**Kick-off: acoustic profiling buoy with shore stand and cable reel**

Coastal research stations and university field courses want to record underwater sound for days at a time without keeping a boat on site. They have small boats, a hand hoist and ordinary spanners. We will offer a battery-powered surface buoy with a hydrophone on a long cable, a stand for work ashore, and a reel. Plan for 20 sets a year.

**At sea**
- Record sound with GPS time and position, and report by radio over 1 km.
- Reach 70 m depth. The chosen hydrophone is 32 mm across and 150 mm long, on 10 mm four-core cable.
- Run 240 hours at 3 W average. Customers' chargers suit 12.8 V packs.
- Carry 10 kg, weighed in water, with 35 kg of buoyancy still in hand, and float upright.
- Salt water, IP68, −10 to 50 °C.
- Proof loads: 2,700 N up on any one lifting point, 1,500 N down on the mooring point, 30 N m on the reel.

**Handling**
- Buoy: at most 65 kg, 700 mm across and 1,250 mm long with the aerial off.
- Reel: at most 35 kg and 950 × 450 × 500 mm ready for use. One person must recover the 10 kg with no more than 100 N at the hand.
- On its stand, the buoy must take a 100 N sideways push at lid height.
- Charging and reading data must not need the hull opened. Repairs must need only hand tools.

**Cost**
Aim for a build cost of €9,000 a set.

We are a small marine equipment firm with welding, electronics assembly, machining and sheet-metal work. Nearby suppliers offer castings, printed parts, plastics moulding, composites, extrusions, rubber work, forming, plating and painting.

**Design reasoning**

**1. What the sea and the user ask**

- Energy: 3 W × 240 h = 720 Wh.
- Lift: a buoy of about 55 kg, plus 10 kg hung and 35 kg in hand, makes 100 kg, or 98 litres of sea water.
- Reel: 10 kg in water pulls 98 N. At a wound radius of 152 mm that is 15 N m, half the proof torque.

**2. A float round a pipe**

A plain spar of 219 mm pipe displaces 37.7 litres per metre. It would need 2.6 m for 98 litres, twice the length allowed. A wide disc with the electronics inside is short, but it has no depth for ballast.

I put a 550 mm float round a 219 mm instrument tube. The float and fenders give about 65 litres, the tube 33, and the lid, flange and clamp ring 5. That is 103 litres, or 105 kg of lift. Less 55 and 10 kg, 40 kg stays in hand.

Six steel discs, 13 kg together, lie at the foot of the tube with the battery just above. The centre of gravity should lie about 70 mm below the centre of buoyancy. This is an estimate, to be tested afloat.

**3. The battery sets the pipe**

A LiFePO4 pack of 12.8 V and 69 Ah holds 883 Wh, or 294 h at 3 W. It is 132 mm square with rounded corners, 173 mm across them. It fits the 190 mm seal bores but not a 6 inch pipe, whose bore is about 154 mm. So the hull is 8 inch schedule 40 PVC, 219.1 × 8.2 mm.

A machined aluminium housing would also work, but it costs more and corrodes in salt water. The cost aim decides for stock pipe with turned PVC ends cemented in.

**4. Closures that open by hand**

Lid and bottom cap are acetal plugs, 0.3 mm under the 190 mm bores. The cap has two O-rings in the bore; the lid has one in the bore and one on the face. The 3.53 mm cord sits in a 2.7 mm gap, a squeeze of 24 %, or 19 % with the plug hard over to one side, and about 13 % if the H9 and h9 sizes are also at their limits.

Eight M8 screws hold the lid. At 10 N m each pulls about 10 / (0.2 × 0.008) = 6,250 N, which would make plastic creep. They therefore tighten on stainless posts in the flange. Jacking holes push lid and cap off their seals with the lid's own screws.

The 20 mm acetal roof lets GPS signals through, and a magnet held to it sets the power switch. A service socket carries charge and USB, so the hull stays shut.

**5. Lifting on steel rods**

Three 16 mm stainless rods run from the lifting eyes to an acetal clamp ring under the float. The ring lifts the float, and the float carries the hull by the lid's rim. An eye screwed into the lid would hang the whole buoy on plastic threads. At 2,700 N the M10 thread sees 2,700 / 58 = 47 MPa, and the acetal under the rod's washer 2,700 / 479 = 5.6 MPa.

Polyethylene grows far more than steel: 375 mm × 0.16 × 10⁻³ × 30 K = 1.8 mm each way. A sponge gasket, 10 mm thick and squeezed to 7, takes this up and keeps the float against the lid.

**6. A float for 20 a year**

Hand-laid glass fibre needs little tooling but many hours. Rotational moulding in HDPE needs one simple two-part mould. Its seam hides under the upper fender, and the bore tapers 1° each way from it. Foam fills the 6 mm shell, so a puncture does not sink it. A pipe welded round each rod keeps water out of the foam.

**7. The mooring path**

The M12 eye pulls on an 8 mm stainless plate, four M8 screws, the cap, and six radial M6 screws in the end ring. The worst case is 1,500 N, plus 260 N for the weight of the cap and all it carries, plus 990 N of inside pressure at the vent's 0.35 bar. That gives 460 N per M6 screw, or 23 MPa in shear, where A4-70 yields at about 260. The PVC round it sees 460 / (6 × 9.8) = 8 MPa and takes about 30, even at 50 °C.

**8. Winding by hand**

A powered winch would ease recovery, but needs a motor, a sealed drive and more battery. A 200 mm crank turns 15 N m into 75 N at the hand, so the reel stays manual and serves the cost aim. A turn that rides over one of the cable's floats lies at about 190 mm. There a 175 mm crank would need 98 × 0.190 / 0.175 = 106 N; this one needs 93 N.

An 8 mm pin through boss and shaft holds the drum. At 30 N m the 20 mm shaft, at its 10 mm cross hole, sees about 33 MPa. The 6 mm spring pins carry 1,500 N at each shear plane, or 83 MPa. Stainless 316 yields in shear at about 120 MPa. A star-knob screw only drags the shaft while cable runs out; I estimate 8 N m, to be tested.

The drum takes 80 m of cable and the hydrophone's 10 m tail. A divider makes a bay for the caged hydrophone, and its 24 mm slot lets the cable lift out with it. There is no slip ring, so the cable is unplugged before winding.

**9. A stand that cannot rock**

Four legs rock on a rough quay; three do not. The feet reach 414 mm from the centre, and the tipping line lies 334 / 2 + 80 = 247 mm out. Buoy and stand weigh at least 57 kg, or 559 N. They tip at 559 × 247 / 1,158 = 119 N, pushed at lid height.

**10. Leads and ropes**

Power leads run mainly on one face of the rack, signal leads on the other, to keyed plugs. Two spare turns in the battery lead let the lid and rack come out. Outside, a rope bridle from the eyes grips the sensor cable and takes its pull off the plug.

**Making**
- Turned: lid, cap, flange, end ring, posts, hubs, bosses, bushes, sinker.
- Milled from acetal plate: clamp ring, battery cradles.
- Laser-cut: stand ring and feet, ballast, bearing plates, drum divider, crank arm, cage rings, reel feet; the rack and the reel feet are also bent.
- Sawn: hull pipe, rod liners, stand legs, reel rails, drum core.
- Bent tube for the reel hoops; spun drum flanges.
- Bought: battery, modem, GPS, hydrophone, connectors, aerial, fender profile, eyes, pins, knob, folding grip.

**Assembly and service**
1. Weld the stand and glue on its pad.
2. Weld the liners into the float, leak test it, foam it and fit the fenders.
3. Press the posts into the flange; cement both ends to the tube.
4. Stack ballast and battery on the cap. Hang the tested rack from the lid.
5. Close the hull with desiccant inside and vacuum test it.
6. Lower the float over the rods and the hull through the float, then fit seats and eyes.
7. Build the reel, wind on the cable and tie the bridle.

For repairs, the eyes and eight screws come off and the lid lifts out with its rack.

**Check against the brief**
- Volume, 20 a year: the processes need little tooling, but the hours per set are still to be worked out.
- Sound, time and position: equipment fitted; to be tested. Radio over 1 km: to be tested.
- Depth, 70 m: met in still water, with 80 m of cable and a 10 m tail. In a current the cable will slant; to be tested.
- Run time: met at room temperature, 294 h. At −10 °C only 18 % of capacity may be lost; to be tested.
- 12.8 V chargers: to be tested. The charge input has a diode and is meant for 14.8 V; a usual 14.6 V charger may stop a little short of full. If it does, a low-drop circuit must replace the diode.
- 10 kg hung with 35 kg in hand: met, 40 kg. Floating upright: to be tested.
- IP68 and −10 to 50 °C: to be tested.
- Lifting, 2,700 N: stresses in rod and clamp ring are low, but the load exceeds the M10 eye's usual working load and also passes through the float; to be proof tested. Before that, eyes and rod threads must grow to M12, with wider holes in the eye seats, or the eye's maker must confirm 2,700 N as a proof load.
- Mooring, 1,500 N: met by calculation. Reel, 30 N m: met with the pin in.
- Buoy: met at about 55 kg, 620 mm across with ropes, 1,113 mm long, or about 1,210 mm with the sensor cable plugged in.
- Reel: met at about 28 kg and 831 × 424 × 488 mm, grip out and feet included. The load brake and the four lashing straps must keep within the 7 kg still free, and the brake within the 119 mm of length; to be checked.
- Hand force: not shown. Without a load brake it is 75 N while the turns lie close and briefly 98 × 0.190 / 0.200 = 93 N over a float. Some 400 N on the greased bushes adds about 400 × 0.2 × 0.010 / 0.200 = 4 N. That makes 97 N over a float and leaves only 3 N for the load brake's drag. Radius and friction are estimates, so the crank should grow to 212 mm, which the 450 mm width still allows. That takes off 5 N and leaves 47 mm under the grip. With the brake's drag added, to be tested.
- Side push: met, 119 N.
- Charging and data with the hull shut: met, though a LiFePO4 pack must not be charged below 0 °C. The pack is bought with a protection circuit that blocks this, as it can start a fire; the cut-off is to be tested. Hand tools for repairs: met for what the hull holds; missed for welded and cemented parts, and for the hydrophone, whose cable has a moulded splice. The sensor cable unplugs at the lid, so we stock it complete with its hydrophone, and welded or cemented units as whole spares too.
- €9,000: not costed; this must be done before release. Stock pipe, the hand reel and the simple float mould serve it.

**Trade-offs, and what stays open**
- The battery comes out only through the bottom, with the hull lying on a bench.
- The brake cannot hold the full load; the pin must. A crank let go before the pin is in can strike the user: missed. The reel needs an automatic load brake that holds 30 N m and keeps the whole hand force, bearing friction included, within 100 N. Its type, its drag and its place on the shaft have still to be worked out.
- The reel must be lashed down. A level 98 N pull off the top of the full drum makes 98 × 0.421 = 41 N m. The full reel tips at 275 × 0.184 = 51 N m, but with the cable paid out about 15 kg are left, which tip at 27 N m. Each foot therefore has a 20 mm hole as a lug, and four 25 mm ratchet straps with hooks, rated for 2,500 N, go with each reel. The pull of the proof torque, 30 / 0.152 = 197 N, makes 197 × 0.421 = 83 N m. Two lugs hold that with 83 / 0.328 = 253 N between them, the reel's own weight left out and the straps pulling straight down. The lugs are low, so a strap to a deck ring runs flatter. One that falls 1 in 10 takes about 253 / 2 × 10 = 1,265 N, half its rating; none may lie flatter.
- The long crank brings the grip low. With the frame flat on the floor it would pass only 9 mm above it, which would crush knuckles. Feet 50 mm high make that 59 mm, room for a gloved hand.

The model that follows does not yet have the load brake or the straps. No set should be released before the brake is built in and tested, and before the lashed reel and the pack's cold cut-off are tested too.

design.py (build123d, millimetres) builds the pieces and their assembly, and ends with product, the parts list, where each made piece names the folder of its shop programs. Its other words: bodies: what moves as one, the first standing still; joins: how the copies of a body hold; joints: a tree, each at 0 in the pose drawn; after: joints that move first; holds_by: the pair that keeps a setting, or hand, or load; cables: drawn only; order: each copy with the way it comes from, and how far; show: about six seconds of the product at work; comes_out: pulls right out; slack: loose by nature, but captive; carries: the load of its use; yearly: how many are made in a year; spec: the ratings, loads, sizes and flows of such a product; turn: leaves its place by turning; drives: what moves each axis; tools: tool points with their payload; tolerances: datums, sizes and fits that matter, by piece. Part 1 of 3:

FILE: design.py
"""Autonomous acoustic profiling buoy, on its shore stand, with its cable reel."""
import functools
import math

from build123d import *


# ---------------------------------------------------------------- threads and seals
PITCH = {3: 0.5, 4: 0.7, 5: 0.8, 6: 1, 8: 1.25, 10: 1.5, 12: 1.75}
TAP_DRILL = {3: 2.5, 4: 3.3, 5: 4.2, 6: 5, 8: 6.8, 10: 8.5, 12: 10.2}
CLEAR = {3: 3.4, 4: 4.5, 5: 5.5, 6: 6.6, 8: 9, 10: 11, 12: 13}
WASHER = {6: (6.4, 12, 1.6), 8: (8.4, 16, 1.6), 10: (10.5, 30, 2.5)}  # ISO 7089; the M10 is the wide one of ISO 7093
RUN_OUT = 2.5  # drilled depth beyond a blind thread
CORD, GROOVE_W, GROOVE_DEPTH = 3.53, 4.7, 2.7  # AS568 200 series O-ring and its groove
SEAL_BORE, PLUG_PLAY = 190, 0.3  # both closures, H9 on h9
PLUG_D = SEAL_BORE - PLUG_PLAY
GROOVE_ROOT_D = SEAL_BORE - 2 * GROOVE_DEPTH
BORE_RING_ID, FACE_RING_ID = 183.7, 202.8  # AS568-263 and -266
LEAD_L, LEAD_R = 4, 1.5  # 20 degree lead-in for the O-rings
EDGE = 1  # broken edges

# ---------------------------------------------------------------- stand
STAND_H = 750  # floor to the top of the pad
PAD_T = 3
RING_D, RING_T = 445, 10
RING_BORE, RING_LEAD, PAD_BORE = 224, 7, 242  # the tube runs down the ring's bevelled bore and centres the buoy
WINDOW_SIZE, WINDOW_R, WINDOW_CORNER = (40, 130), 145, 12  # lets the snap hook through
ROPE_SLOT_W, ROPE_SLOT_R, ROPE_SLOT_ANGLE = 12, 195, 264  # midway between two legs
LEG_D, LEG_WALL, LEG_R, LEG_SPLAY = 32, 4, 192, 11
LEG_ANGLES = (84, 204, 324)
FOOT_D, FOOT_T, FOOT_HOLE = 160, 6, 12
RING_Z = STAND_H - PAD_T - RING_T
LEG_L = (RING_Z - FOOT_T) / math.cos(math.radians(LEG_SPLAY))
FOOT_R = LEG_R + (RING_Z - FOOT_T) * math.tan(math.radians(LEG_SPLAY))

# ---------------------------------------------------------------- float
FLOAT_D, FLOAT_H, FLOAT_FOOT_D = 550, 375, 370
CONE_H, SHOULDER_R, KNEE_R = 132, 72, 10
FLOAT_WALL, FLOAT_EDGE_R, FLOAT_COVE_R = 6, 8, 4
FOAM_SHRINK = 1  # the foam draws off the skin as it cures
FLOAT_BORE, FLOAT_DRAFT = 225, 1
WELL_D, WELL_DEPTH = 274, 43  # the tube's flange rests here while the lid is off
FILL_D, FILL_R, FILL_ANGLE = 25, 162, 98  # where the foam is poured in
FENDER_D, FENDER_H, FENDER_LIP, FENDER_FLANK, FENDER_NOSE_R = 600, 45, 2, 33, 12
FENDER_STRETCH = 0.02  # the ring's bore is this much under the float's size
FENDER_ZS = (160, 278)  # above the float's foot
FENDER_CLOCKS = (20, 4)
FENDER_SCREWS, FENDER_HOLE, FENDER_POCKET, FENDER_WEB, FENDER_PILOT = 4, 5, 11, 8, 3.6  # the screws only keep the stretched rings from creeping
FLOAT_PARTING = FENDER_ZS[1]  # the mould's seam lies under the upper fender
CLAMP_D, CLAMP_T, CLAMP_EDGE = 376, 20, 2
CLAMP_BORE = 221
GASKET_D, GASKET_BORE, GASKET_T = 292, 250, 10  # closed-cell sponge that keeps the float pressed against the lid, hot or cold
GASKET_GROOVE, FLOAT_GAP = 4, 3  # it is squeezed by 30 %, and the plastics move 1.8 each way
ROD_M, ROD_R, ROD_ANGLES = 10, 160, (38, 158, 278)
ROD_D, ROD_THREAD, ROD_HOLE = 16, 20, 17
ROD_FLATS, ROD_SLOT, ROD_END_PLAY = 13, (20, 13.3), 0.5  # flats in a slot of the clamp ring keep each rod from turning and from dropping
ROD_POCKET_D, ROD_POCKET_DEPTH, ROD_SCREW_L = 31, 10, 20  # nothing stands out under the clamp ring
LINER_D, LINER_WALL, LINER_BEVEL = 25, 3, 1  # a pipe round each rod, welded into the skin at both ends
EYE_SEAT_D, EYE_SEAT_T = 30, 10
EYE_SEAT_BORE, EYE_SEAT_RECESS, EYE_SEAT_HOLE = 16.3, 5, 10.5  # the eye clamps its seat on the rod's end, steel on steel
EYE_CLOCKS, EYE_SHANK = (50, 160, 150), 17  # where each DIN 580 eye comes tight

# ---------------------------------------------------------------- tube and its ends
TUBE_D, TUBE_WALL = 219.1, 8.2  # 8 inch schedule 40 pipe
TUBE_L = 840
SPIGOT_D, SPIGOT_L = 202.4, 40  # turned 0.3 under each pipe's measured bore and cemented
FLANGE_D, FLANGE_T = 268, 20
FLANGE_M, FLANGE_SCREWS, FLANGE_PCD, FLANGE_CLOCK = 8, 8, 244, 19.5
FLANGE_POCKET_D, FLANGE_POCKET_DEPTH, BUNG_D, BUNG_T = 17, 14, 17.5, 4  # the heads lie under flush rubber bungs
POST_D, POST_KNURL_D, POST_HEAD_D, POST_HEAD_T = 12, 12.5, 18, 3  # steel posts in the flange take the lid's screws and clock the lid
POST_SEAT, POST_HOLE, POST_BORE, POST_THREAD = 12.4, 12.7, 8.4, 18  # its holes in flange and lid, and its own
JACK_M, LID_JACK_ANGLES, CAP_JACK_ANGLES = 8, (132, 312), (30, 150, 270)  # the lid's own screws push lid and cap off their seals
FACE_GROOVE_D = FACE_RING_ID + CORD
SEAT_L = 32  # beyond the seal seats the bores are relieved to the mouth's size
END_RING_L, MOUTH_D, MOUTH_L = 30, 192, 20  # the mouth is wider, so that the O-rings pass the screw holes
CAP_T, CAP_PLUG_L, CAP_EDGE = 12, 52, 3
CAP_GROOVES = (29, 39)  # from the cap's shoulder
CAP_M, CAP_SCREWS, CAP_SCREW_Z, CAP_THREAD, CAP_SINK_D = 6, 6, 11, 19, 14
CAP_RIM_R, KEY_ANGLE, KEY_M, KEY_L, KEY_HOLE = 102, 90, 6, 35, 6.5  # a stud in the cap's rim lines up the six screw holes
MOORING_D, MOORING_T, MOORING_M, MOORING_SCREW_M, MOORING_R = 170, 8, 12, 8, 68
MOORING_THREAD, NUT_POCKET_D, NUT_POCKET_DEPTH, MOORING_SHANK = 20, 26, 24, 30
ANODE_X, ANODE_SIZE, ANODE_PITCH, ANODE_M = 50, (25, 70, 14), 40, 6

# ---------------------------------------------------------------- ballast and battery
STUD_M, STUD_R, STUD_L, STUD_THREAD = 8, 77, 350, 22
BALLAST_D, BALLAST_T, BALLASTS = 172, 12, 6
SLEEVE_D, SLEEVE_WALL, SLEEVE_L = 180, 3.6, BALLASTS * BALLAST_T  # a plastic pipe, cut to the stack, keeps the steel off the seal bore
CELL_D, CELL_ROWS, BATTERY_H = 33, 4, 225  # 32700 cells in their sleeves, three tiers
BATTERY_W = CELL_D * CELL_ROWS
CRADLE_D, CRADLE_T, CRADLE_POCKET, CRADLE_PLAY, CRADLE_HOLE = 186, 25, 19, 1, 70
CUSHION_T, CUSHION_FITTED = 6, 4
SPACER_D, SPACER_WALL = 16, 3
SPACER_L = BATTERY_H + CUSHION_FITTED - 2 * CRADLE_POCKET

# ---------------------------------------------------------------- lid
LID_D, LID_RIM_T = 370, 10
LID_T, LID_PLUG_L, LID_GROOVE_Z = 28, 25, 9
LID_POCKET_D, LID_ROOF_T = 166, 20
ANTENNA_AT, BEACON_AT, VALVE_AT, SENSOR_AT = (0, 0), (-44, 15), (-42, -64), (57, 30)
SERVICE_AT = (0, 55)  # charge and USB, behind the antenna
# place, thread diameter, pitch and core hole of each port
PORTS = {"antenna": (ANTENNA_AT, 16, 1.5, 14.5), "beacon": (BEACON_AT, 30, 1.5, 28.5), "valve": (VALVE_AT, 10, 1, 9),
         "sensor": (SENSOR_AT, 12.7, 1.27, 11.4), "service": (SERVICE_AT, 12.7, 1.27, 11.4)}  # the last two are 1/2-20 UNF
PORT_CORD, PORT_GROOVE_W, PORT_GROOVE_DEPTH = 2, 2.7, 1.55  # face seals under the fittings
PORT_RING_ID = {"antenna": 19, "beacon": 36, "valve": 13, "sensor": 16, "service": 16}
PORT_SHANK, BACK_NUT_T, BACK_NUTS = 30, 8, {"antenna": 24, "sensor": 19, "service": 19}  # across flats; what is unscrewed in use has a nut under the roof
# flange, hexagon, thread for the locking sleeve, and contacts: no plug fits the other socket
SOCKETS, SOCKET_NOSE, SOCKET_PITCH = {"sensor": (26, 22, 20, 4), "service": (23, 19, 16, 8)}, 18, 1.5
DOME_D, DOME_H, DOME_EDGE = 46, 62, 2
DOME_BORE, DOME_ROOF, DOME_NECK_L, DOME_RELIEF_D, DOME_RELIEF_L = 16, 10, 16, 27.6, 3
HOOP_ROD, HOOP_SPAN, HOOP_H, HOOP_R, HOOP_ANGLE = 10, 50, 122, 120, 42
HOOP_M, HOOP_THREAD, HOOP_POCKET_D, HOOP_POCKET_DEPTH = 6, 11, 13, 8
HOOP_SOCKET_D, HOOP_SOCKET = 10.6, 15  # the legs stand in the lid, so that a knock does not bend their screws
ANTENNA_FOOT_H, ANTENNA_H = 42, 480
ANTENNA_RINGS, ANTENNA_FLUTES = (21, 36), 18  # the brass base: two grooves, with flutes between them
PLUG_SLEEVE_D, PLUG_SLEEVE_Z, PLUG_SLEEVE_TOP = 31, 8, 62
PLUG_WAIST_D, PLUG_WAIST_L, PLUG_FLUTES, PLUG_FLUTE_D = 26, 5, 12, 4
BOOT_R, BOOT_BEND, BOOT_HEADING, BOOT_DS = 190, 40, 52, (30, 29, 26, 20, 13)
CABLE_D, ROPE_D = 10, 6

# ---------------------------------------------------------------- rack and boards
RACK_T, RACK_BEND_R, RACK_W, RACK_L = 2, 2, 110, 310
RACK_WEB_Y, RACK_EDGE_Y = -40, 17
TAB_W, TAB_FROM_Y, TAB_HOLE_X, TAB_HOLE_YS, TAB_M, TAB_THREAD = 20, -26, 68, (-16, 7), 5, 12
RACK_DROP = 10  # the web ends this far under the lid
GROMMET_ZS, GROMMET_HOLE, GROMMET_BORE = (-45, -172), 22, 17
STANDOFF_D, STANDOFF_L, ACCESS_D = 4.2, 10, 8
BOARD_T, BOARD_HOLE, BOARD_CORNER, BOARD_INSET = 1.6, 3.2, 3, 5
POWER_SIZE, LOGGER_SIZE, ACOUSTIC_SIZE = (90, 70), (90, 70), (90, 50)
POWER_Z, LOGGER_Z, ACOUSTIC_Z, MODEM_Z, DESICCANT_Z = -255, -110, -220, -115, -283
MODEM_SIZE, MODEM_HOLES = (60, 54, 20), (50, 64)
BEACON_STICK, BEACON_FOOT, BEACON_FOOT_X = (10, 90), (26, 44), -8
BEACON_Z, BEACON_HOLES = -22, ((-8, -6), (-8, -26))  # its origin is the root of the stick
GPS_AT, REED_AT, LUG_PITCH, LUG_M, LUG_THREAD = (28, -16), (-28, -22), 36, 3, 8
PLUG_KINDS = {"PH": (2, 3.9, 4.5, 8), "XH": (2.5, 4.9, 5.75, 9.8), "VH": (3.96, 3.9, 8.5, 16.5)}  # JST pitch, extra length, depth, mated height
VH_PIN_HOLE = 1.7
# series, ways, place and turn of each board's plugs; only the two ends of one lead are alike
POWER_PLUGS = {"J1": ("VH", 2, (-22, -27), 0), "J2": ("VH", 4, (-37, 8), 90), "J3": ("XH", 4, (6, 29), 0), "J4": ("VH", 3, (-14, 28), 0), "J5": ("XH", 2, (26, 29), 0),
               "J6": ("PH", 2, (-22, 14), 0)}
LOGGER_PLUGS = {"J1": ("XH", 4, (-25, -29), 0), "J2": ("XH", 11, (17, -29), 0), "J3": ("XH", 3, (-9, -29), 0), "J4": ("XH", 5, (16, 29), 0), "J5": ("PH", 5, (40, -13), 90)}
ACOUSTIC_PLUGS = {"J1": ("PH", 4, (39, 0), 90), "J2": ("XH", 11, (17, 19), 0)}
BEACON_PLUGS = {"J1": ("XH", 2, (-8, -38), 0)}

# ---------------------------------------------------------------- reel: x along its axis, origin on the axis
REEL_AT, REEL_YAW = (504, 1313), -25
FRAME_L, FRAME_W, FRAME_H = 640, 350, 420  # between tube centres
FRAME_TUBE, FRAME_WALL, FRAME_BEND_R, FRAME_SEAM = 18, 2, 27, 0.5
RAIL_D, RAIL_Y = 16, 139
PLATE_T, PLATE_UNDER, PLATE_OVER = 4, 30, 62
REEL_FOOT_H, REEL_FOOT_L, REEL_FOOT_SOLE, REEL_FOOT_Y, REEL_FOOT_BEND_R = 50, 80, 40, 144, 4  # room for knuckles under the grip
LASH_HOLE, LASH_Z = 20, 28  # each foot is also a lug for a strap's hook
BOSS_D, BOSS_L, BOSS_SPIGOT, BOSS_PASSAGE = 40, 30, 34, 21
BUSH_D, BUSH_L, BUSH_FLANGE_D, BUSH_FLANGE_T, BUSH_BORE, BUSH_GRIP = 26, 11, 32, 9, 20.3, 0.1  # its flange is caught between boss and hub
BRAKE_M, BRAKE_X, BRAKE_L, BRAKE_KNOB_D = 10, 19, 70, 63  # on the far boss, away from the crank; the knob stands over the plate
STOP_D, STOP_X, STOP_HOLE, STOP_NOSE = 8, 15, 8.2, 8  # a drop pin through the crank's boss and the shaft; from the plate's outer face
STOP_SHAFT_HOLE = 10  # takes the pin at either end of the drum's float
SHAFT_D = 20  # bright bar h9
DRUM_D, DRUM_T, DRUM_LIP, DRUM_LIP_R = 360, 3, 10, 4
DRUM_X, DIVIDER_X = 280, 187  # the flanges' flat faces
CORE_D, CORE_WALL, DRAIN_D, DRAIN_X = 160, 3, 8, 265
PILOT_H, PILOT_R = 4, 2  # a spun step in each flange centres the core
DIVIDER_PLAY = 0.4  # it slides over the core
DIVIDER_T, PASS_W, PASS_R, PASS_MOUTH_R = 4, 24, 100, 8  # the cable lifts out of the divider's slot with the hydrophone on it
HUB_D, HUB_SPIGOT, HUB_SPIGOT_L, HUB_BORE = 40, 30, 4, 20.3
THRUST_WASHER, END_FLOAT = (21, 37, 3), 0.5  # one each side of the crank's bearing locates the shaft; the far end is free
PIN_D, PIN_X = 6, 17  # from the flange's outer face
CRANK_T, CRANK_ANGLE = 10, -33
CRANK_R = 200  # 15 N m takes 75 N, and a turn over a cable float 93 N
CRANK_HUB_D, CRANK_TIP_D, CRANK_PLAY, GRIP_M = 50, 24, 0.2, 6
GRIP_D, GRIP_L, GRIP_PIVOT = 20, 80, 13
AXIS_Z = REEL_FOOT_H + (FRAME_H + FRAME_TUBE) / 2
PLATE_X = (FRAME_L + PLATE_T) / 2  # outer face
PILOT_LAP = math.tan(math.radians(45 / 2))  # what a 45 degree bend takes of each leg, for each mm of radius
PILOT_FOOT_R = CORE_D / 2 - CORE_WALL - PILOT_R * PILOT_LAP
HUB_X = DRUM_X - PILOT_H + DRUM_T
HUB_L = PLATE_X - PLATE_T - BUSH_FLANGE_T - END_FLOAT - THRUST_WASHER[2] - HUB_X
CRANK_X = PLATE_X + BOSS_L + END_FLOAT + THRUST_WASHER[2]
HUB_XS = (-HUB_X, HUB_X, CRANK_X + CRANK_T)  # two in the drum, one in the crank
PIN_XS = [x + PIN_X for x in HUB_XS[1:]]  # the far hub only rides on the shaft, so the welded drum has no second hole to meet
SHAFT_LEFT, SHAFT_RIGHT = PLATE_X + BOSS_L, HUB_XS[2] + HUB_L + 2 * EDGE
RAIL_L = FRAME_L - math.sqrt(FRAME_TUBE ** 2 - RAIL_D ** 2)

# the wound cable: its radius along the drum, and how far its loose turns sag
WINDING_RS, WINDING_SAG = ((-DRUM_X, 152), (-100, 152), (20, 145), (DIVIDER_X, 124)), 18
TAIL_R, TURN_STEP = 100, 20
BEAD_D, BEAD_L, BEAD_BORE = 55, 44, 13
# place along the drum and angle round it of each cable float, and the slant of the turn that it is threaded on
BEADS = ((-196, 128, 30), (-104, 76, 24), (-66, 156, -40), (-126, 226, -16), (-30, 213, 22), (-16, 248, -30), (158, 192, 8), (134, 240, -14), (-240, 242, 16))
PHONE_D, PHONE_L, PHONE_AT, PHONE_TILT = 32, 150, (238, 50, -134), 7
PHONE_TAIL_D, PHONE_TAPER = 12, 45
SINKER_D, SINKER_L, SINKER_BORE, SINKER_THROAT, SINKER_EDGE = 54, 106, 33, 20, 3  # 1.4 kg, threaded on the cable behind the cage
COLLAR_D, COLLAR_T, COLLAR_Z, COLLAR_PLAY, COLLAR_M = 64, 12, 76, 0.2, 5
BAR_D, BAR_L, BARS, BAR_PCD, BAR_HOLE = 3, 84, 6, 54, 3.1
CAGE_RING_T, CAGE_RING_BORE, CAGE_RING_ZS = 2, 44, (46, 81)
LASHING_W, LASHING_T, LASHING_REACH, LASHING_Z = 5, 1.2, 11, 50
SINKER_STEP = PHONE_TAPER * (SINKER_THROAT - PHONE_TAIL_D) / (PHONE_D - PHONE_TAIL_D)  # where it rests on the hydrophone's taper
SINKER_SCREW_Z = COLLAR_Z - COLLAR_T
HOOK_ROD, HOOK_L, HOOK_RS = 8, 70, (24, 14)

# ---------------------------------------------------------------- heights above the floor
CLAMP_TOP_Z = STAND_H + CLAMP_T
FLOAT_Z = CLAMP_TOP_Z + FLOAT_GAP
LID_Z = FLOAT_Z + FLOAT_H + LID_RIM_T
FLANGE_Z = LID_Z - LID_T
TUBE_Z = FLANGE_Z - FLANGE_T - TUBE_L
CAP_Z = TUBE_Z - END_RING_L
BALLAST_Z = CAP_Z + CAP_PLUG_L
CRADLE_Z = BALLAST_Z + BALLASTS * BALLAST_T
BATTERY_Z = CRADLE_Z + CRADLE_T - CRADLE_POCKET
CRADLE_TOP_Z = CRADLE_Z + 2 * CRADLE_T + SPACER_L
MOORING_Z = CAP_Z - CAP_T - MOORING_T
RACK_Z = LID_Z - LID_ROOF_T
ROD_Z = STAND_H + ROD_POCKET_DEPTH
ROD_L, ROD_FLAT_L = LID_Z + EYE_SEAT_RECESS - ROD_Z, CLAMP_TOP_Z - ROD_Z + ROD_END_PLAY
POST_L = FLANGE_T + LID_T - FLANGE_POCKET_DEPTH  # the screws, at 10 N m, tighten on the posts and not on the plastics
EYE_Z = LID_Z + EYE_SEAT_T

UP = (Align.CENTER, Align.CENTER, Align.MIN)
DOWN = (Align.CENTER, Align.CENTER, Align.MAX)


def polar(r, angle):
    return r * math.cos(math.radians(angle)), r * math.sin(math.radians(angle))


def circle_of(r, count, first=0):
    return [polar(r, first + k * 360 / count) for k in range(count)]


def corners(w, h):
    return [(sx * w / 2, sy * h / 2) for sx in (-1, 1) for sy in (-1, 1)]


def board_holes(size):
    return corners(size[0] - 2 * BOARD_INSET, size[1] - 2 * BOARD_INSET)


def radial(r, angle, z):
    """A plane on a cylinder, looking outward."""
    return Plane((*polar(r, angle), z), x_dir=(0, 0, 1), z_dir=(*polar(1, angle), 0))


def underside(z):
    """A plane that looks down."""
    return Plane((0, 0, z), x_dir=(1, 0, 0), z_dir=(0, 0, -1))


ROD_PLACES = [polar(ROD_R, a) for a in ROD_ANGLES]
FLANGE_PLACES = circle_of(FLANGE_PCD / 2, FLANGE_SCREWS, FLANGE_CLOCK)
LID_JACK_PLACES = [polar(FLANGE_PCD / 2, a) for a in LID_JACK_ANGLES]
CAP_JACK_PLACES = [polar(CAP_RIM_R, a) for a in CAP_JACK_ANGLES]
KEY_PLACE = polar(CAP_RIM_R, KEY_ANGLE)
HOOP_PLACES = [tuple(c + s * d for c, d in zip(polar(HOOP_R, HOOP_ANGLE), polar(HOOP_SPAN / 2, HOOP_ANGLE + 90))) for s in (-1, 1)]
TAB_PLACES = [(s * TAB_HOLE_X, y) for s in (-1, 1) for y in TAB_HOLE_YS]
LUG_PLACES = [(x + s * LUG_PITCH / 2, y) for x, y in (GPS_AT, REED_AT) for s in (-1, 1)]
STUD_PLACES = circle_of(STUD_R, 4)
MOORING_PLACES = circle_of(MOORING_R, 4, 45)
ANODE_PLACES = [(ANODE_X, s * ANODE_PITCH / 2) for s in (-1, 1)]
CAP_ANGLES = [k * 360 / CAP_SCREWS for k in range(CAP_SCREWS)]
FENDER_ANGLES = [k * 360 / FENDER_SCREWS for k in range(FENDER_SCREWS)]
OUTER_STANDOFFS = [(x, z + y) for size, z in ((LOGGER_SIZE, LOGGER_Z), (ACOUSTIC_SIZE, ACOUSTIC_Z)) for x, y in board_holes(size)]
INNER_STANDOFFS = [(x, POWER_Z + y) for x, y in board_holes(POWER_SIZE)] + [(x, MODEM_Z + y) for x, y in corners(*MODEM_HOLES)]
SIDE_STANDOFFS = [(BEACON_AT[1] + x, BEACON_Z + y) for x, y in BEACON_HOLES]


def turned(*points):
    """A body of revolution about z from its half section, as (radius, z)."""
    with BuildPart() as body:
        with BuildSketch(Plane.XZ):
            Polygon(*points, align=None)
        revolve(axis=Axis.Z)
    return body.part


def pipe(d, wall, length):
    with BuildPart() as part:
        with BuildSketch():
            Circle(d / 2)
            Circle(d / 2 - wall, mode=Mode.SUBTRACT)
        extrude(amount=length)
    return part.part


@functools.cache
def blind_thread(m, depth):
    """The room of a blind tapped hole, from z = 0 downward."""
    core, drilled = TAP_DRILL[m] / 2, depth + RUN_OUT
    return turned((0, 0), (m / 2, 0), (m / 2, -depth), (core, -depth), (core, -drilled), (0, -drilled - core * math.tan(math.radians(31))))


def groove(z):
    """The four corners of an O-ring groove in a plug, upward from z."""
    return [(PLUG_D / 2, z), (GROOVE_ROOT_D / 2, z), (GROOVE_ROOT_D / 2, z + GROOVE_W), (PLUG_D / 2, z + GROOVE_W)]


# ================================================================ stand
def stand_outline(bore):
    with BuildSketch() as outline:
        Circle(RING_D / 2)
        Circle(bore / 2, mode=Mode.SUBTRACT)
        with PolarLocations(WINDOW_R, 1, ROPE_SLOT_ANGLE):
            RectangleRounded(*WINDOW_SIZE, WINDOW_CORNER, mode=Mode.SUBTRACT)
        with PolarLocations((WINDOW_R + ROPE_SLOT_R) / 2, 1, ROPE_SLOT_ANGLE):
            SlotCenterToCenter(ROPE_SLOT_R - WINDOW_R, ROPE_SLOT_W, mode=Mode.SUBTRACT)
    return outline.sketch


def make_stand_ring():
    with BuildPart() as ring:
        extrude(stand_outline(RING_BORE), amount=RING_T)
        with Locations((0, 0, RING_T)):
            CounterSinkHole(RING_BORE / 2, RING_BORE / 2 + RING_LEAD, RING_T, 90)
    return ring.part


def make_stand_pad():
    with BuildPart() as pad:
        extrude(stand_outline(PAD_BORE), amount=PAD_T)
    return pad.part


def make_stand_leg():
    level = (math.sin(math.radians(LEG_SPLAY)), 0, math.cos(math.radians(LEG_SPLAY)))
    with BuildPart() as leg:
        with BuildSketch(Plane.XY.offset(-LEG_D)):
            Circle(LEG_D / 2)
            Circle(LEG_D / 2 - LEG_WALL, mode=Mode.SUBTRACT)
        extrude(amount=LEG_L + 2 * LEG_D)
        split(bisect_by=Plane((0, 0, 0), z_dir=level), keep=Keep.TOP)
        split(bisect_by=Plane((0, 0, LEG_L), z_dir=level), keep=Keep.BOTTOM)
    return leg.part


def make_stand_foot():
    with BuildPart() as foot:
        with BuildSketch():
            Circle(FOOT_D / 2)
            Circle(FOOT_HOLE / 2, mode=Mode.SUBTRACT)  # drains and vents the leg
        extrude(amount=FOOT_T)
    return foot.part


# ================================================================ float
@functools.cache
def float_body(inset=0):
    """The float as a solid ring; with inset, the room inside its skin."""
    draft = math.tan(math.radians(FLOAT_DRAFT))
    floor = FLOAT_H - WELL_DEPTH
    section = [((FLOAT_BORE / 2 + FLOAT_PARTING * draft, 0), FLOAT_EDGE_R), ((FLOAT_FOOT_D / 2, 0), FLOAT_EDGE_R), ((FLOAT_D / 2, CONE_H), KNEE_R),
               ((FLOAT_D / 2, FLOAT_H), SHOULDER_R), ((WELL_D / 2 + WELL_DEPTH * draft, FLOAT_H), FLOAT_EDGE_R), ((WELL_D / 2, floor), FLOAT_COVE_R),
               ((FLOAT_BORE / 2 + (floor - FLOAT_PARTING) * draft, floor), FLOAT_EDGE_R), ((FLOAT_BORE / 2, FLOAT_PARTING), 0)]
    with BuildPart() as body:
        with BuildSketch(Plane.XZ) as half:
            Polygon(*[corner for corner, _ in section], align=None)
            for corner, radius in section:
                if radius:
                    fillet(half.vertices().sort_by_distance(corner)[0], radius)
            if inset:
                offset(amount=-inset, kind=Kind.INTERSECTION)
        revolve(axis=Axis.Z)
    return body.part


FENDER_PILOTS = [(clock + a, z) for z, clock in zip(FENDER_ZS, FENDER_CLOCKS) for a in FENDER_ANGLES]


def make_float_shell():
    with BuildPart() as shell:
        add(float_body())
        add(float_body(FLOAT_WALL), mode=Mode.SUBTRACT)
        with Locations(*[Location((*p, z), (tilt, 0, 0)) for p in ROD_PLACES for z, tilt in ((FLOAT_H, 0), (0, 180))]):
            CounterSinkHole(LINER_D / 2, LINER_D / 2 + LINER_BEVEL, 2 * FLOAT_WALL, 90)
        with Locations(polar(FILL_R, FILL_ANGLE)):
            Cylinder(FILL_D / 2, 2 * FLOAT_WALL, align=UP, mode=Mode.SUBTRACT)
        with Locations(*[radial(FLOAT_D / 2, a, z) for a, z in FENDER_PILOTS]):
            Cylinder(FENDER_PILOT / 2, 2 * FLOAT_WALL, align=DOWN, mode=Mode.SUBTRACT)
    return shell.part


def make_foam_core():
    with BuildPart() as foam:
        add(float_body(FLOAT_WALL + FOAM_SHRINK))
        with Locations(*ROD_PLACES):
            Cylinder(LINER_D / 2, FLOAT_H, align=UP, mode=Mode.SUBTRACT)
        with Locations(*[radial(FLOAT_D / 2, a, z) for a, z in FENDER_PILOTS]):
            Cylinder(FENDER_HOLE / 2, 2 * FLOAT_WALL, align=DOWN, mode=Mode.SUBTRACT)
    return foam.part


def make_fill_plug():
    with BuildPart() as plug:
        Cylinder(FILL_D / 2, FLOAT_WALL, align=UP)
        chamfer(plug.edges().sort_by(Axis.Z)[-1], EDGE / 2)
    return plug.part


def fender_body():
    bore, lip = FLOAT_D / 2 * (1 - FENDER_STRETCH), FLOAT_D / 2 + FENDER_LIP
    nose = FENDER_H / 2 - (FENDER_D / 2 - lip) * math.tan(math.radians(FENDER_FLANK))
    with BuildPart() as body:
        with BuildSketch(Plane.XZ) as section:
            Polygon((bore, -FENDER_H / 2), (lip, -FENDER_H / 2), (FENDER_D / 2, -nose), (FENDER_D / 2, nose), (lip, FENDER_H / 2), (bore, FENDER_H / 2), align=None)
            fillet(section.vertices().group_by(Axis.X)[-1], FENDER_NOSE_R)
        revolve(axis=Axis.Z)
    return body.part


def make_fender():
    with BuildPart() as fender:
        add(fender_body())
        with Locations(*[radial(FLOAT_D / 2 + FENDER_WEB, a, 0) for a in FENDER_ANGLES]):
            Cylinder(FENDER_POCKET / 2, FENDER_H, align=UP, mode=Mode.SUBTRACT)
            Hole(FENDER_HOLE / 2, 2 * FENDER_WEB)
    return fender.part


def make_clamp_ring():
    with BuildPart() as ring:
        with BuildSketch():
            Circle(CLAMP_D / 2)
            Circle(CLAMP_BORE / 2, mode=Mode.SUBTRACT)
        extrude(amount=CLAMP_T)
        chamfer(ring.edges().filter_by(GeomType.CIRCLE).group_by(Axis.Z)[-1], CLAMP_EDGE)
        with BuildSketch(Plane.XY.offset(CLAMP_T)):
            Circle(GASKET_D / 2)
            Circle(GASKET_BORE / 2, mode=Mode.SUBTRACT)
        extrude(amount=-GASKET_GROOVE, mode=Mode.SUBTRACT)
        with BuildSketch(), PolarLocations(ROD_R, len(ROD_ANGLES), ROD_ANGLES[0]):
            SlotOverall(*ROD_SLOT)
        extrude(amount=CLAMP_T, mode=Mode.SUBTRACT)
        with Locations(*ROD_PLACES):
            Cylinder(ROD_POCKET_D / 2, ROD_POCKET_DEPTH, align=UP, mode=Mode.SUBTRACT)
    return ring.part


def make_float_gasket():
    return pipe(GASKET_D, (GASKET_D - GASKET_BORE) / 2, GASKET_T)


def make_rod_liner():
    return pipe(LINER_D, LINER_WALL, FLOAT_H)


def make_tie_rod():
    with BuildPart() as rod:
        Cylinder(ROD_D / 2, ROD_L, align=UP)
        chamfer(rod.edges().filter_by(GeomType.CIRCLE), EDGE / 2)
        with GridLocations(0, ROD_FLATS + ROD_D, 1, 2):
            Box(ROD_D, ROD_D, ROD_FLAT_L, align=UP, mode=Mode.SUBTRACT)
        with Locations(underside(0), Plane.XY.offset(ROD_L)):
            add(blind_thread(ROD_M, ROD_THREAD), mode=Mode.SUBTRACT)
    return rod.part


def make_eye_seat():
    with BuildPart() as seat:
        Cylinder(EYE_SEAT_D / 2, EYE_SEAT_T, align=UP)
        chamfer(seat.edges().sort_by(Axis.Z)[-1], EDGE)
        with Locations(underside(0)):
            CounterBoreHole(EYE_SEAT_HOLE / 2, EYE_SEAT_BORE / 2, EYE_SEAT_RECESS)
    return seat.part


# ================================================================ tube and its ends
def make_tube():
    return pipe(TUBE_D, TUBE_WALL, TUBE_L)


def make_top_flange():
    """z = 0 is the sealing face."""
    end = -FLANGE_T - SPIGOT_L
    with BuildPart() as flange:
        add(turned((SEAL_BORE / 2 + LEAD_R, 0), (FLANGE_D / 2 - EDGE, 0), (FLANGE_D / 2, -EDGE), (FLANGE_D / 2, -FLANGE_T), (SPIGOT_D / 2, -FLANGE_T),
                   (SPIGOT_D / 2, end + EDGE), (SPIGOT_D / 2 - EDGE, end), (MOUTH_D / 2, end), (MOUTH_D / 2, -SEAT_L - EDGE), (SEAL_BORE / 2, -SEAT_L), (SEAL_BORE / 2, -LEAD_L)))
        with BuildSketch():
            Circle((FACE_GROOVE_D + GROOVE_W) / 2)
            Circle((FACE_GROOVE_D - GROOVE_W) / 2, mode=Mode.SUBTRACT)
        extrude(amount=-GROOVE_DEPTH, mode=Mode.SUBTRACT)
        with Locations(*FLANGE_PLACES):
            Hole(POST_SEAT / 2)
    return flange.part


def make_flange_post():
    """z = 0 bears on the flange's underside; the knurl lies in the flange."""
    lead = EDGE / 2
    with BuildPart() as post:
        add(turned((0, -POST_HEAD_T), (POST_HEAD_D / 2 - lead, -POST_HEAD_T), (POST_HEAD_D / 2, lead - POST_HEAD_T), (POST_HEAD_D / 2, 0), (POST_KNURL_D / 2, 0),
                   (POST_KNURL_D / 2, FLANGE_T - 2 * EDGE), (POST_D / 2, FLANGE_T - EDGE), (POST_D / 2, POST_L - lead), (POST_D / 2 - lead, POST_L), (0, POST_L)))
        with Locations((0, 0, POST_L)):
            CounterBoreHole(FLANGE_M / 2, POST_BORE / 2, POST_L + POST_HEAD_T - POST_THREAD)
    return post.part


def make_end_ring():
    """z = 0 is the face that the cap bears on."""
    top = END_RING_L + SPIGOT_L
    with BuildPart() as ring:
        add(turned((MOUTH_D / 2 + EDGE, 0), (TUBE_D / 2, 0), (TUBE_D / 2, END_RING_L), (SPIGOT_D / 2, END_RING_L), (SPIGOT_D / 2, top - EDGE), (SPIGOT_D / 2 - EDGE, top),
                   (MOUTH_D / 2, top), (MOUTH_D / 2, MOUTH_L + SEAT_L + EDGE), (SEAL_BORE / 2, MOUTH_L + SEAT_L), (SEAL_BORE / 2, MOUTH_L + LEAD_L), (MOUTH_D / 2, MOUTH_L), (MOUTH_D / 2, EDGE)))
        with Locations(*[radial(TUBE_D / 2, a, CAP_SCREW_Z) for a in CAP_ANGLES]):
            CounterSinkHole(CLEAR[CAP_M] / 2, CAP_SINK_D / 2, 2 * TUBE_WALL, 90)
        with Locations(underside(0)), Locations((KEY_PLACE[0], -KEY_PLACE[1])):
            CounterSinkHole(KEY_HOLE / 2, KEY_HOLE / 2 + EDGE, KEY_L - CAP_T + 2 * EDGE, 90)
    return ring.part


def make_bottom_cap():
    """z = 0 is its shoulder."""
    land, land_l = (MOUTH_D - PLUG_PLAY) / 2, MOUTH_L - EDGE
    with BuildPart() as cap:
        add(turned((0, -CAP_T), (TUBE_D / 2 - CAP_EDGE, -CAP_T), (TUBE_D / 2, CAP_EDGE - CAP_T), (TUBE_D / 2, 0), (land, 0), (land, land_l), (PLUG_D / 2, land_l + EDGE),
                   *groove(CAP_GROOVES[0]), *groove(CAP_GROOVES[1]), (PLUG_D / 2, CAP_PLUG_L - LEAD_L), (PLUG_D / 2 - LEAD_R, CAP_PLUG_L), (0, CAP_PLUG_L)))
        with Locations(*[(*p, CAP_PLUG_L) for p in STUD_PLACES]):
            add(blind_thread(STUD_M, STUD_THREAD), mode=Mode.SUBTRACT)
        with Locations(underside(-CAP_T)):
            Cylinder(NUT_POCKET_D / 2, NUT_POCKET_DEPTH, align=DOWN, mode=Mode.SUBTRACT)
            with Locations(*MOORING_PLACES):
                add(blind_thread(MOORING_SCREW_M, MOORING_THREAD), mode=Mode.SUBTRACT)
        with Locations(*CAP_JACK_PLACES):
            Hole(JACK_M / 2, CAP_T)
        with Locations(KEY_PLACE):
            Hole(KEY_M / 2, CAP_T)
        with Locations(*[radial(land, a, CAP_SCREW_Z) for a in CAP_ANGLES]):
            add(blind_thread(CAP_M, CAP_THREAD), mode=Mode.SUBTRACT)
    return cap.part


def make_mooring_plate():
    with BuildPart() as plate:
        with BuildSketch():
            Circle(MOORING_D / 2)
            Circle(CLEAR[MOORING_M] / 2, mode=Mode.SUBTRACT)
            with Locations(*MOORING_PLACES):
                Circle(CLEAR[MOORING_SCREW_M] / 2, mode=Mode.SUBTRACT)
            with Locations(*ANODE_PLACES):
                Circle(ANODE_M / 2, mode=Mode.SUBTRACT)
        extrude(amount=MOORING_T)
    return plate.part


# ================================================================ ballast and battery
def make_ballast_disc():
    with BuildPart() as disc:
        Cylinder(BALLAST_D / 2, BALLAST_T, align=UP)
        with Locations(Plane.XY.offset(BALLAST_T)), Locations(*STUD_PLACES):
            Hole(CLEAR[STUD_M] / 2)
    return disc.part


def make_ballast_sleeve():
    return pipe(SLEEVE_D, SLEEVE_WALL, SLEEVE_L)


def make_cradle_plate():
    with BuildPart() as plate:
        Cylinder(CRADLE_D / 2, CRADLE_T, align=UP)
        with BuildSketch(Plane.XY.offset(CRADLE_T)):
            RectangleRounded(BATTERY_W + CRADLE_PLAY, BATTERY_W + CRADLE_PLAY, CELL_D / 2)
        extrude(amount=-CRADLE_POCKET, mode=Mode.SUBTRACT)
        with Locations(Plane.XY.offset(CRADLE_T)):
            Hole(CRADLE_HOLE / 2)
            with Locations(*STUD_PLACES):
                Hole(CLEAR[STUD_M] / 2)
    return plate.part


def make_cradle_spacer():
    return pipe(SPACER_D, SPACER_WALL, SPACER_L)


def make_battery_cushion():
    with BuildPart() as cushion:
        with BuildSketch():
            RectangleRounded(BATTERY_W + CRADLE_PLAY, BATTERY_W + CRADLE_PLAY, CELL_D / 2)
            Circle(CRADLE_HOLE / 2, mode=Mode.SUBTRACT)
        extrude(amount=CUSHION_T)
    return cushion.part


def make_battery():
    with BuildPart() as pack:
        with BuildSketch():
            with GridLocations(CELL_D, CELL_D, CELL_ROWS, CELL_ROWS):
                Circle(CELL_D / 2 - 0.2)
            Rectangle(BATTERY_W - CELL_D / 2, BATTERY_W - CELL_D / 2)
        extrude(amount=BATTERY_H)
        with Locations((0, 0, BATTERY_H)):
            Box(30, 16, 10, align=UP)  # terminal block
    return pack.part


# ================================================================ lid
def make_lid():
    """z = 0 is its top."""
    end = -LID_T - LID_PLUG_L
    with BuildPart() as lid:
        add(turned((0, 0), (0, -LID_ROOF_T), (LID_POCKET_D / 2, -LID_ROOF_T), (LID_POCKET_D / 2, end), (PLUG_D / 2 - LEAD_R, end), (PLUG_D / 2, end + LEAD_L),
                   *groove(-LID_T - LID_GROOVE_Z - GROOVE_W), (PLUG_D / 2, -LID_T), (FLANGE_D / 2, -LID_T), (FLANGE_D / 2, -LID_RIM_T), (LID_D / 2, -LID_RIM_T),
                   (LID_D / 2, -EDGE), (LID_D / 2 - EDGE, 0)))
        with Locations(*ROD_PLACES):
            Hole(ROD_HOLE / 2)
        for name, (place, thread, _, _) in PORTS.items():
            with Locations(place):
                Hole(thread / 2, LID_ROOF_T)
            with BuildSketch(), Locations(place):
                Circle((PORT_RING_ID[name] + PORT_CORD + PORT_GROOVE_W) / 2)
                Circle((PORT_RING_ID[name] + PORT_CORD - PORT_GROOVE_W) / 2, mode=Mode.SUBTRACT)
            extrude(amount=-PORT_GROOVE_DEPTH, mode=Mode.SUBTRACT)
        with Locations(*FLANGE_PLACES):
            CounterBoreHole(POST_HOLE / 2, FLANGE_POCKET_D / 2, FLANGE_POCKET_DEPTH, LID_T)
        with Locations(*LID_JACK_PLACES):
            CounterBoreHole(JACK_M / 2, FLANGE_POCKET_D / 2, FLANGE_POCKET_DEPTH, LID_T)
        with Locations(*HOOP_PLACES):
            Hole(HOOP_SOCKET_D / 2, HOOP_SOCKET)
        with Locations(*[Location((*p, -LID_ROOF_T), (180, 0, 0)) for p in TAB_PLACES]):
            add(blind_thread(TAB_M, TAB_THREAD), mode=Mode.SUBTRACT)
        with Locations(*[Location((*p, -LID_ROOF_T), (180, 0, 0)) for p in LUG_PLACES]):
            add(blind_thread(LUG_M, LUG_THREAD), mode=Mode.SUBTRACT)
        with Locations(*[Location((*p, -LID_T), (180, 0, 0)) for p in HOOP_PLACES]):
            CounterBoreHole(CLEAR[HOOP_M] / 2, HOOP_POCKET_D / 2, HOOP_POCKET_DEPTH, LID_T)
    return lid.part


def make_bung():
    with BuildPart() as bung:
        Cylinder(BUNG_D / 2, BUNG_T, align=DOWN)
        chamfer(bung.edges().sort_by(Axis.Z)[0], EDGE)
    return bung.part


def make_beacon_dome():
    neck = PORTS["beacon"][1] / 2
    with BuildPart() as dome:
        add(turned((DOME_BORE / 2, -DOME_NECK_L), (neck - EDGE, -DOME_NECK_L), (neck, EDGE - DOME_NECK_L), (neck, -DOME_RELIEF_L), (DOME_RELIEF_D / 2, -DOME_RELIEF_L),
                   (DOME_RELIEF_D / 2, 0), (DOME_D / 2, 0), (DOME_D / 2, DOME_H), (0, DOME_H), (0, DOME_H - DOME_ROOF), (DOME_BORE / 2, DOME_H - DOME_ROOF)))
        fillet(dome.edges().sort_by(Axis.Z)[-1], DOME_EDGE)
    return dome.part


def make_guard_hoop():
    half, leg = HOOP_SPAN / 2, HOOP_SOCKET + HOOP_H - (HOOP_SPAN + HOOP_ROD) / 2
    with BuildPart() as hoop:
        with BuildLine(Plane.XZ):
            Line((-half, 0), (-half, leg))
            ThreePointArc((-half, leg), (0, leg + half), (half, leg))
            Line((half, leg), (half, 0))
        with BuildSketch(), Locations((-half, 0)):
            Circle(HOOP_ROD / 2)
        sweep()
        with Locations(underside(0)), Locations((-half, 0), (half, 0)):
            add(blind_thread(HOOP_M, HOOP_THREAD), mode=Mode.SUBTRACT)
    return hoop.part


def fitting(port, flange_d, flange_t, hexagon, hexagon_h, shank_l):
    """The base of a bought bulkhead fitting: its thread, round seal face and spanner hexagon."""
    with BuildPart() as base:
        Cylinder(PORTS[port][1] / 2, shank_l, align=DOWN)
        Cylinder(flange_d / 2, flange_t, align=UP)
        with BuildSketch(Plane.XY.offset(flange_t)):
            RegularPolygon(hexagon / 2, 6, major_radius=False)
        extrude(amount=hexagon_h)
    return base.part


def make_back_nut(port):
    with BuildPart() as nut:
        with BuildSketch():
            RegularPolygon(BACK_NUTS[port] / 2, 6, major_radius=False)
            Circle(PORTS[port][1] / 2, mode=Mode.SUBTRACT)
        extrude(amount=BACK_NUT_T)
    return nut.part


def make_antenna_mount():
    with BuildPart() as mount:
        add(fitting("antenna", 26, 3, 22, 8, PORT_SHANK))
        add(turned((0, 11), (9, 11), (9, 16), (11.5, 17), (11.5, ANTENNA_FOOT_H - 1), (10.5, ANTENNA_FOOT_H), (7.9, ANTENNA_FOOT_H), (7.9, ANTENNA_FOOT_H + 10), (0, ANTENNA_FOOT_H + 10)))  # N type, 5/8-24 UNEF
        with Locations(*[(0, 0, z) for z in ANTENNA_RINGS]):
            add(pipe(25, 2, 2), mode=Mode.SUBTRACT)
        with BuildSketch(Plane.XY.offset(ANTENNA_RINGS[0] + 1)), PolarLocations(11.8, ANTENNA_FLUTES):
            Circle(1)
        extrude(amount=ANTENNA_RINGS[1] - ANTENNA_RINGS[0], mode=Mode.SUBTRACT)
        with Locations((0, 0, -PORT_SHANK)):
            Cylinder(4, 10, align=DOWN)  # SMA plug of the pigtail
    return mount.part


def make_antenna():
    tip = ANTENNA_H - ANTENNA_FOOT_H
    with BuildPart() as whip:
        add(turned((7.9, 0), (11, 0), (11.5, 2), (11.5, 46), (7, 58), (6.5, 75), (4.5, 108), (3.5, tip - 3), (2, tip), (0, tip), (0, 12), (7.9, 12)))
    return whip.part


def make_relief_valve():
    with BuildPart() as valve:
        add(fitting("valve", 20, 2, 14, 20, 12))
        with Locations((0, 0, 22)):
            Cylinder(6.5, 7, align=UP)
        chamfer(valve.edges().sort_by(Axis.Z)[-1], EDGE)
    return valve.part


def make_socket(port):
    flange, hexagon, nose, contacts = SOCKETS[port]
    with BuildPart() as socket:
        add(fitting(port, flange, 2, hexagon, PLUG_SLEEVE_Z - 2, PORT_SHANK))
        with Locations((0, 0, PLUG_SLEEVE_Z)):
            Cylinder(nose / 2, SOCKET_NOSE, align=UP)  # thread for the locking sleeve
        with Locations((0, 0, PLUG_SLEEVE_Z + SOCKET_NOSE)), PolarLocations(nose / 4, contacts):
            Hole(nose / 16, 10)
    return socket.part


def make_service_cap():
    bore = SOCKETS["service"][2] / 2
    with BuildPart() as cap:
        add(turned((bore, 0), (11, 0), (11, 24), (9, 27), (0, 27), (0, SOCKET_NOSE), (bore, SOCKET_NOSE)))
    return cap.part


def boot_station(angle):
    """A cross section of the sensor plug's boot, which leans toward +x."""
    s, c = math.sin(math.radians(angle)), math.cos(math.radians(angle))
    return Plane((BOOT_R * (1 - c), 0, PLUG_SLEEVE_TOP - PLUG_SLEEVE_Z + BOOT_R * s), x_dir=(c, 0, -s), z_dir=(s, 0, c))


def make_sensor_plug():
    r, top = PLUG_SLEEVE_D / 2, PLUG_SLEEVE_TOP - PLUG_SLEEVE_Z - PLUG_WAIST_L
    with BuildPart() as plug:
        for k, d in enumerate(BOOT_DS):
            with BuildSketch(boot_station(BOOT_BEND * k / (len(BOOT_DS) - 1))):
                Circle(d / 2)
        loft()
        Cylinder(PLUG_WAIST_D / 2, PLUG_SLEEVE_TOP - PLUG_SLEEVE_Z, align=UP)
        add(turned((0, 0), (r - EDGE, 0), (r, EDGE), (r, top - EDGE), (r - EDGE, top), (0, top)))
        with BuildSketch(Plane.XY.offset(PLUG_WAIST_L)), PolarLocations(r + PLUG_FLUTE_D / 4, PLUG_FLUTES):
            Circle(PLUG_FLUTE_D / 2)
        extrude(amount=top - 2 * PLUG_WAIST_L, mode=Mode.SUBTRACT)
        Cylinder(SOCKETS["sensor"][2] / 2, SOCKET_NOSE, align=UP, mode=Mode.SUBTRACT)
    return plug.part


# ================================================================ rack and boards
def make_rack():
    """A channel with a tab at the top of each side; z = 0 is the face of the tabs."""
    side, outer_r = RACK_W / 2, RACK_BEND_R + RACK_T
    with BuildPart() as rack:
        with BuildSketch(Plane.XY.offset(-RACK_DROP)) as channel:
            Polygon((-side, RACK_EDGE_Y), (-side, RACK_WEB_Y), (side, RACK_WEB_Y), (side, RACK_EDGE_Y), (side - RACK_T, RACK_EDGE_Y),
                    (side - RACK_T, RACK_WEB_Y + RACK_T), (RACK_T - side, RACK_WEB_Y + RACK_T), (RACK_T - side, RACK_EDGE_Y), align=None)
            fillet(channel.vertices().filter_by_position(Axis.Y, RACK_WEB_Y + 1, RACK_WEB_Y + RACK_T + 1), RACK_BEND_R)
            fillet(channel.vertices().group_by(Axis.Y)[0], outer_r)
        extrude(amount=RACK_DROP - RACK_L)
        with BuildSketch(Plane.XZ.offset(-RACK_EDGE_Y)) as tab:
            Polygon((side - RACK_T, -RACK_DROP), (side, -RACK_DROP), (side, -RACK_T), (side + TAB_W, -RACK_T), (side + TAB_W, 0), (side - RACK_T, 0), align=None)
            fillet(tab.vertices().sort_by_distance((side, -RACK_T))[0], RACK_BEND_R)
            fillet(tab.vertices().sort_by_distance((side - RACK_T, 0))[0], outer_r)
            mirror(about=Plane.YZ)
        extrude(amount=RACK_EDGE_Y - TAB_FROM_Y)
        with Locations(*TAB_PLACES):
            Hole(CLEAR[TAB_M] / 2, RACK_T)
        with Locations(Plane.XZ.offset(-RACK_WEB_Y)):
            with Locations(*OUTER_STANDOFFS, *INNER_STANDOFFS):
                Hole(STANDOFF_D / 2, RACK_T)
            with Locations(*[(0, z) for z in GROMMET_ZS]):
                Hole(GROMMET_HOLE / 2, RACK_T)
        with Locations(Plane.YZ.offset(RACK_T - side)), Locations(*SIDE_STANDOFFS):
            Hole(STANDOFF_D / 2, RACK_T)
        with Locations(Plane.YZ.offset(side)), Locations(*SIDE_STANDOFFS):
            Hole(ACCESS_D / 2, RACK_T)  # a driver reaches the beacon's screws
    return rack.part


def bare_board(size):
    with BuildPart() as board:
        with BuildSketch():
            RectangleRounded(*size, BOARD_CORNER)
            with Locations(*board_holes(size)):
                Circle(BOARD_HOLE / 2, mode=Mode.SUBTRACT)
        extrude(amount=BOARD_T)
    return board.part


def make_power_board():
    with BuildPart() as board:
        add(bare_board(POWER_SIZE))
        for series, ways, place, turn in POWER_PLUGS.values():
            if series == "VH":
                with Locations(Location((*place, BOARD_T), (0, 0, turn))), GridLocations(PLUG_KINDS[series][0], 0, ways, 1):
                    Hole(VH_PIN_HOLE / 2)
    return board.part


def make_logger_board():
    return bare_board(LOGGER_SIZE)


def make_acoustic_board():
    return bare_board(ACOUSTIC_SIZE)


def beacon_outline():
    left, right = BEACON_FOOT_X - BEACON_FOOT[0] / 2, BEACON_STICK[0] / 2
    with BuildSketch() as outline:
        Polygon((left, -BEACON_FOOT[1]), (right, -BEACON_FOOT[1]), (right, BEACON_STICK[1]), (-right, BEACON_STICK[1]), (-right, 0), (left, 0), align=None)
        fillet(outline.vertices(), BOARD_CORNER / 2)
    return outline.sketch

def make_beacon_board():
    with BuildPart() as board:
        extrude(beacon_outline(), amount=BOARD_T)
        with Locations(Plane.XY.offset(BOARD_T)), Locations(*BEACON_HOLES):
            Hole(BOARD_HOLE / 2)
    return board.part


def make_plug(series, ways):
    """A keyed JST header with the lead's housing in it."""
    pitch, extra, depth, height = PLUG_KINDS[series]
    with BuildPart() as plug:
        Box(pitch * (ways - 1) + extra, depth, height * 0.7, align=UP)
        Box(pitch * (ways - 1) + extra - 1.6, depth - 1.6, height, align=UP)
    return plug.part


def make_modem():
    with BuildPart() as modem:
        with BuildSketch():
            RectangleRounded(MODEM_SIZE[0], MODEM_HOLES[1] + 8, 3)
            with Locations(*corners(*MODEM_HOLES)):
                Circle(CLEAR[3] / 2, mode=Mode.SUBTRACT)
        extrude(amount=BOARD_T)
        with BuildSketch():
            RectangleRounded(*MODEM_SIZE[:2], 3)
        extrude(amount=MODEM_SIZE[2])
        with Locations(Location((0, MODEM_SIZE[1] / 2, 12), (-90, 0, 0))):
            Cylinder(4, 12, align=UP)  # SMA socket with its plug
        with Locations((-14, -MODEM_SIZE[1] / 2, 12), (8, -MODEM_SIZE[1] / 2, 12)):
            Box(12, 12, 7)  # supply and serial plugs
    return modem.part


def lugged_case(length, width, height):
    """A small potted unit with a screw lug at each end."""
    with BuildPart() as case:
        with BuildSketch():
            SlotCenterToCenter(LUG_PITCH, 8)
            with GridLocations(LUG_PITCH, 0, 2, 1):
                Circle(CLEAR[LUG_M] / 2, mode=Mode.SUBTRACT)
        extrude(amount=-BOARD_T)
        with BuildSketch():
            RectangleRounded(length, width, 2)
        extrude(amount=-height)
    return case.part


def make_gps_receiver():
    return lugged_case(28, 28, 10)


def make_reed_switch():
    return lugged_case(28, 12, 6)


def make_desiccant():
    with BuildPart() as sachet:
        Box(64, 40, 12, align=UP)
        fillet(sachet.edges().group_by(Axis.Z)[-1], 5)
    return sachet.part


def make_grommet():
    bore, seat, rim = GROMMET_BORE / 2, GROMMET_HOLE / 2, GROMMET_HOLE / 2 + 1.5
    return turned((bore, -2), (rim, -2), (rim, 0), (seat, 0), (seat, RACK_T), (rim, RACK_T), (rim, RACK_T + 2), (bore, RACK_T + 2))


# ================================================================ reel
def make_frame_hoop():
    """One length of tube, bent round and butt welded in the middle of its foot."""
    y, z = FRAME_W / 2, FRAME_H / 2
    with BuildPart() as hoop:
        with BuildLine(Plane.YZ):
            FilletPolyline((FRAME_SEAM / 2, -z), (y, -z), (y, z), (-y, z), (-y, -z), (-FRAME_SEAM / 2, -z), radius=FRAME_BEND_R)
        with BuildSketch(Plane((0, FRAME_SEAM / 2, -z), z_dir=(0, 1, 0))):
            Circle(FRAME_TUBE / 2)
            Circle(FRAME_TUBE / 2 - FRAME_WALL, mode=Mode.SUBTRACT)
        sweep()
    return hoop.part


def make_frame_rail():
    with BuildPart() as rail:
        with BuildSketch(Plane.YZ):
            Circle(RAIL_D / 2)
            Circle(RAIL_D / 2 - FRAME_WALL, mode=Mode.SUBTRACT)
        extrude(amount=RAIL_L / 2, both=True)
        with Locations((-FRAME_L / 2, 0), (FRAME_L / 2, 0)):
            Cylinder(FRAME_TUBE / 2, 2 * RAIL_D, mode=Mode.SUBTRACT)  # coped to the hoops
    return rail.part


def make_bearing_plate():
    with BuildPart() as plate:
        with BuildSketch():
            with Locations((0, (PLATE_OVER - PLATE_UNDER) / 2)):
                Rectangle(FRAME_W - FRAME_TUBE, PLATE_OVER + PLATE_UNDER)
            Circle(BOSS_SPIGOT / 2 + 0.15, mode=Mode.SUBTRACT)
        extrude(amount=PLATE_T)
    return plate.part


def make_reel_foot():
    """Bent plate: z = 0 is the floor, the web stands over the origin and the sole points to +x."""
    half = PLATE_T / 2
    with BuildPart() as foot:
        with BuildSketch(Plane.XZ) as section:
            Polygon((-half, 0), (REEL_FOOT_SOLE - half, 0), (REEL_FOOT_SOLE - half, PLATE_T), (half, PLATE_T), (half, REEL_FOOT_H), (-half, REEL_FOOT_H), align=None)
            fillet(section.vertices().sort_by_distance((half, PLATE_T))[0], REEL_FOOT_BEND_R)
            fillet(section.vertices().sort_by_distance((-half, 0))[0], REEL_FOOT_BEND_R + PLATE_T)
        extrude(amount=REEL_FOOT_L / 2, both=True)
        with Locations(Plane.YZ.offset(half)), Locations((0, LASH_Z)):
            Hole(LASH_HOLE / 2, PLATE_T)
    return foot.part


def boss_body():
    """z = 0 bears on the plate."""
    seat = BUSH_L - PLATE_T + EDGE
    return turned((BUSH_D / 2 + EDGE / 2, -PLATE_T), (BOSS_SPIGOT / 2, -PLATE_T), (BOSS_SPIGOT / 2, 0), (BOSS_D / 2, 0), (BOSS_D / 2, BOSS_L - EDGE), (BOSS_D / 2 - EDGE, BOSS_L),
                  (BOSS_PASSAGE / 2, BOSS_L), (BOSS_PASSAGE / 2, seat), (BUSH_D / 2, seat), (BUSH_D / 2, EDGE / 2 - PLATE_T))


def make_brake_boss():
    with BuildPart() as boss:
        add(boss_body())
        with Locations(radial(BOSS_D / 2, 90, BRAKE_X)):
            Hole(BRAKE_M / 2, BOSS_D / 2)
    return boss.part


def make_stop_boss():
    with BuildPart() as boss:
        add(boss_body())
        with Locations(radial(BOSS_D / 2, 90, STOP_X)):
            Hole(STOP_HOLE / 2, BOSS_D)
    return boss.part
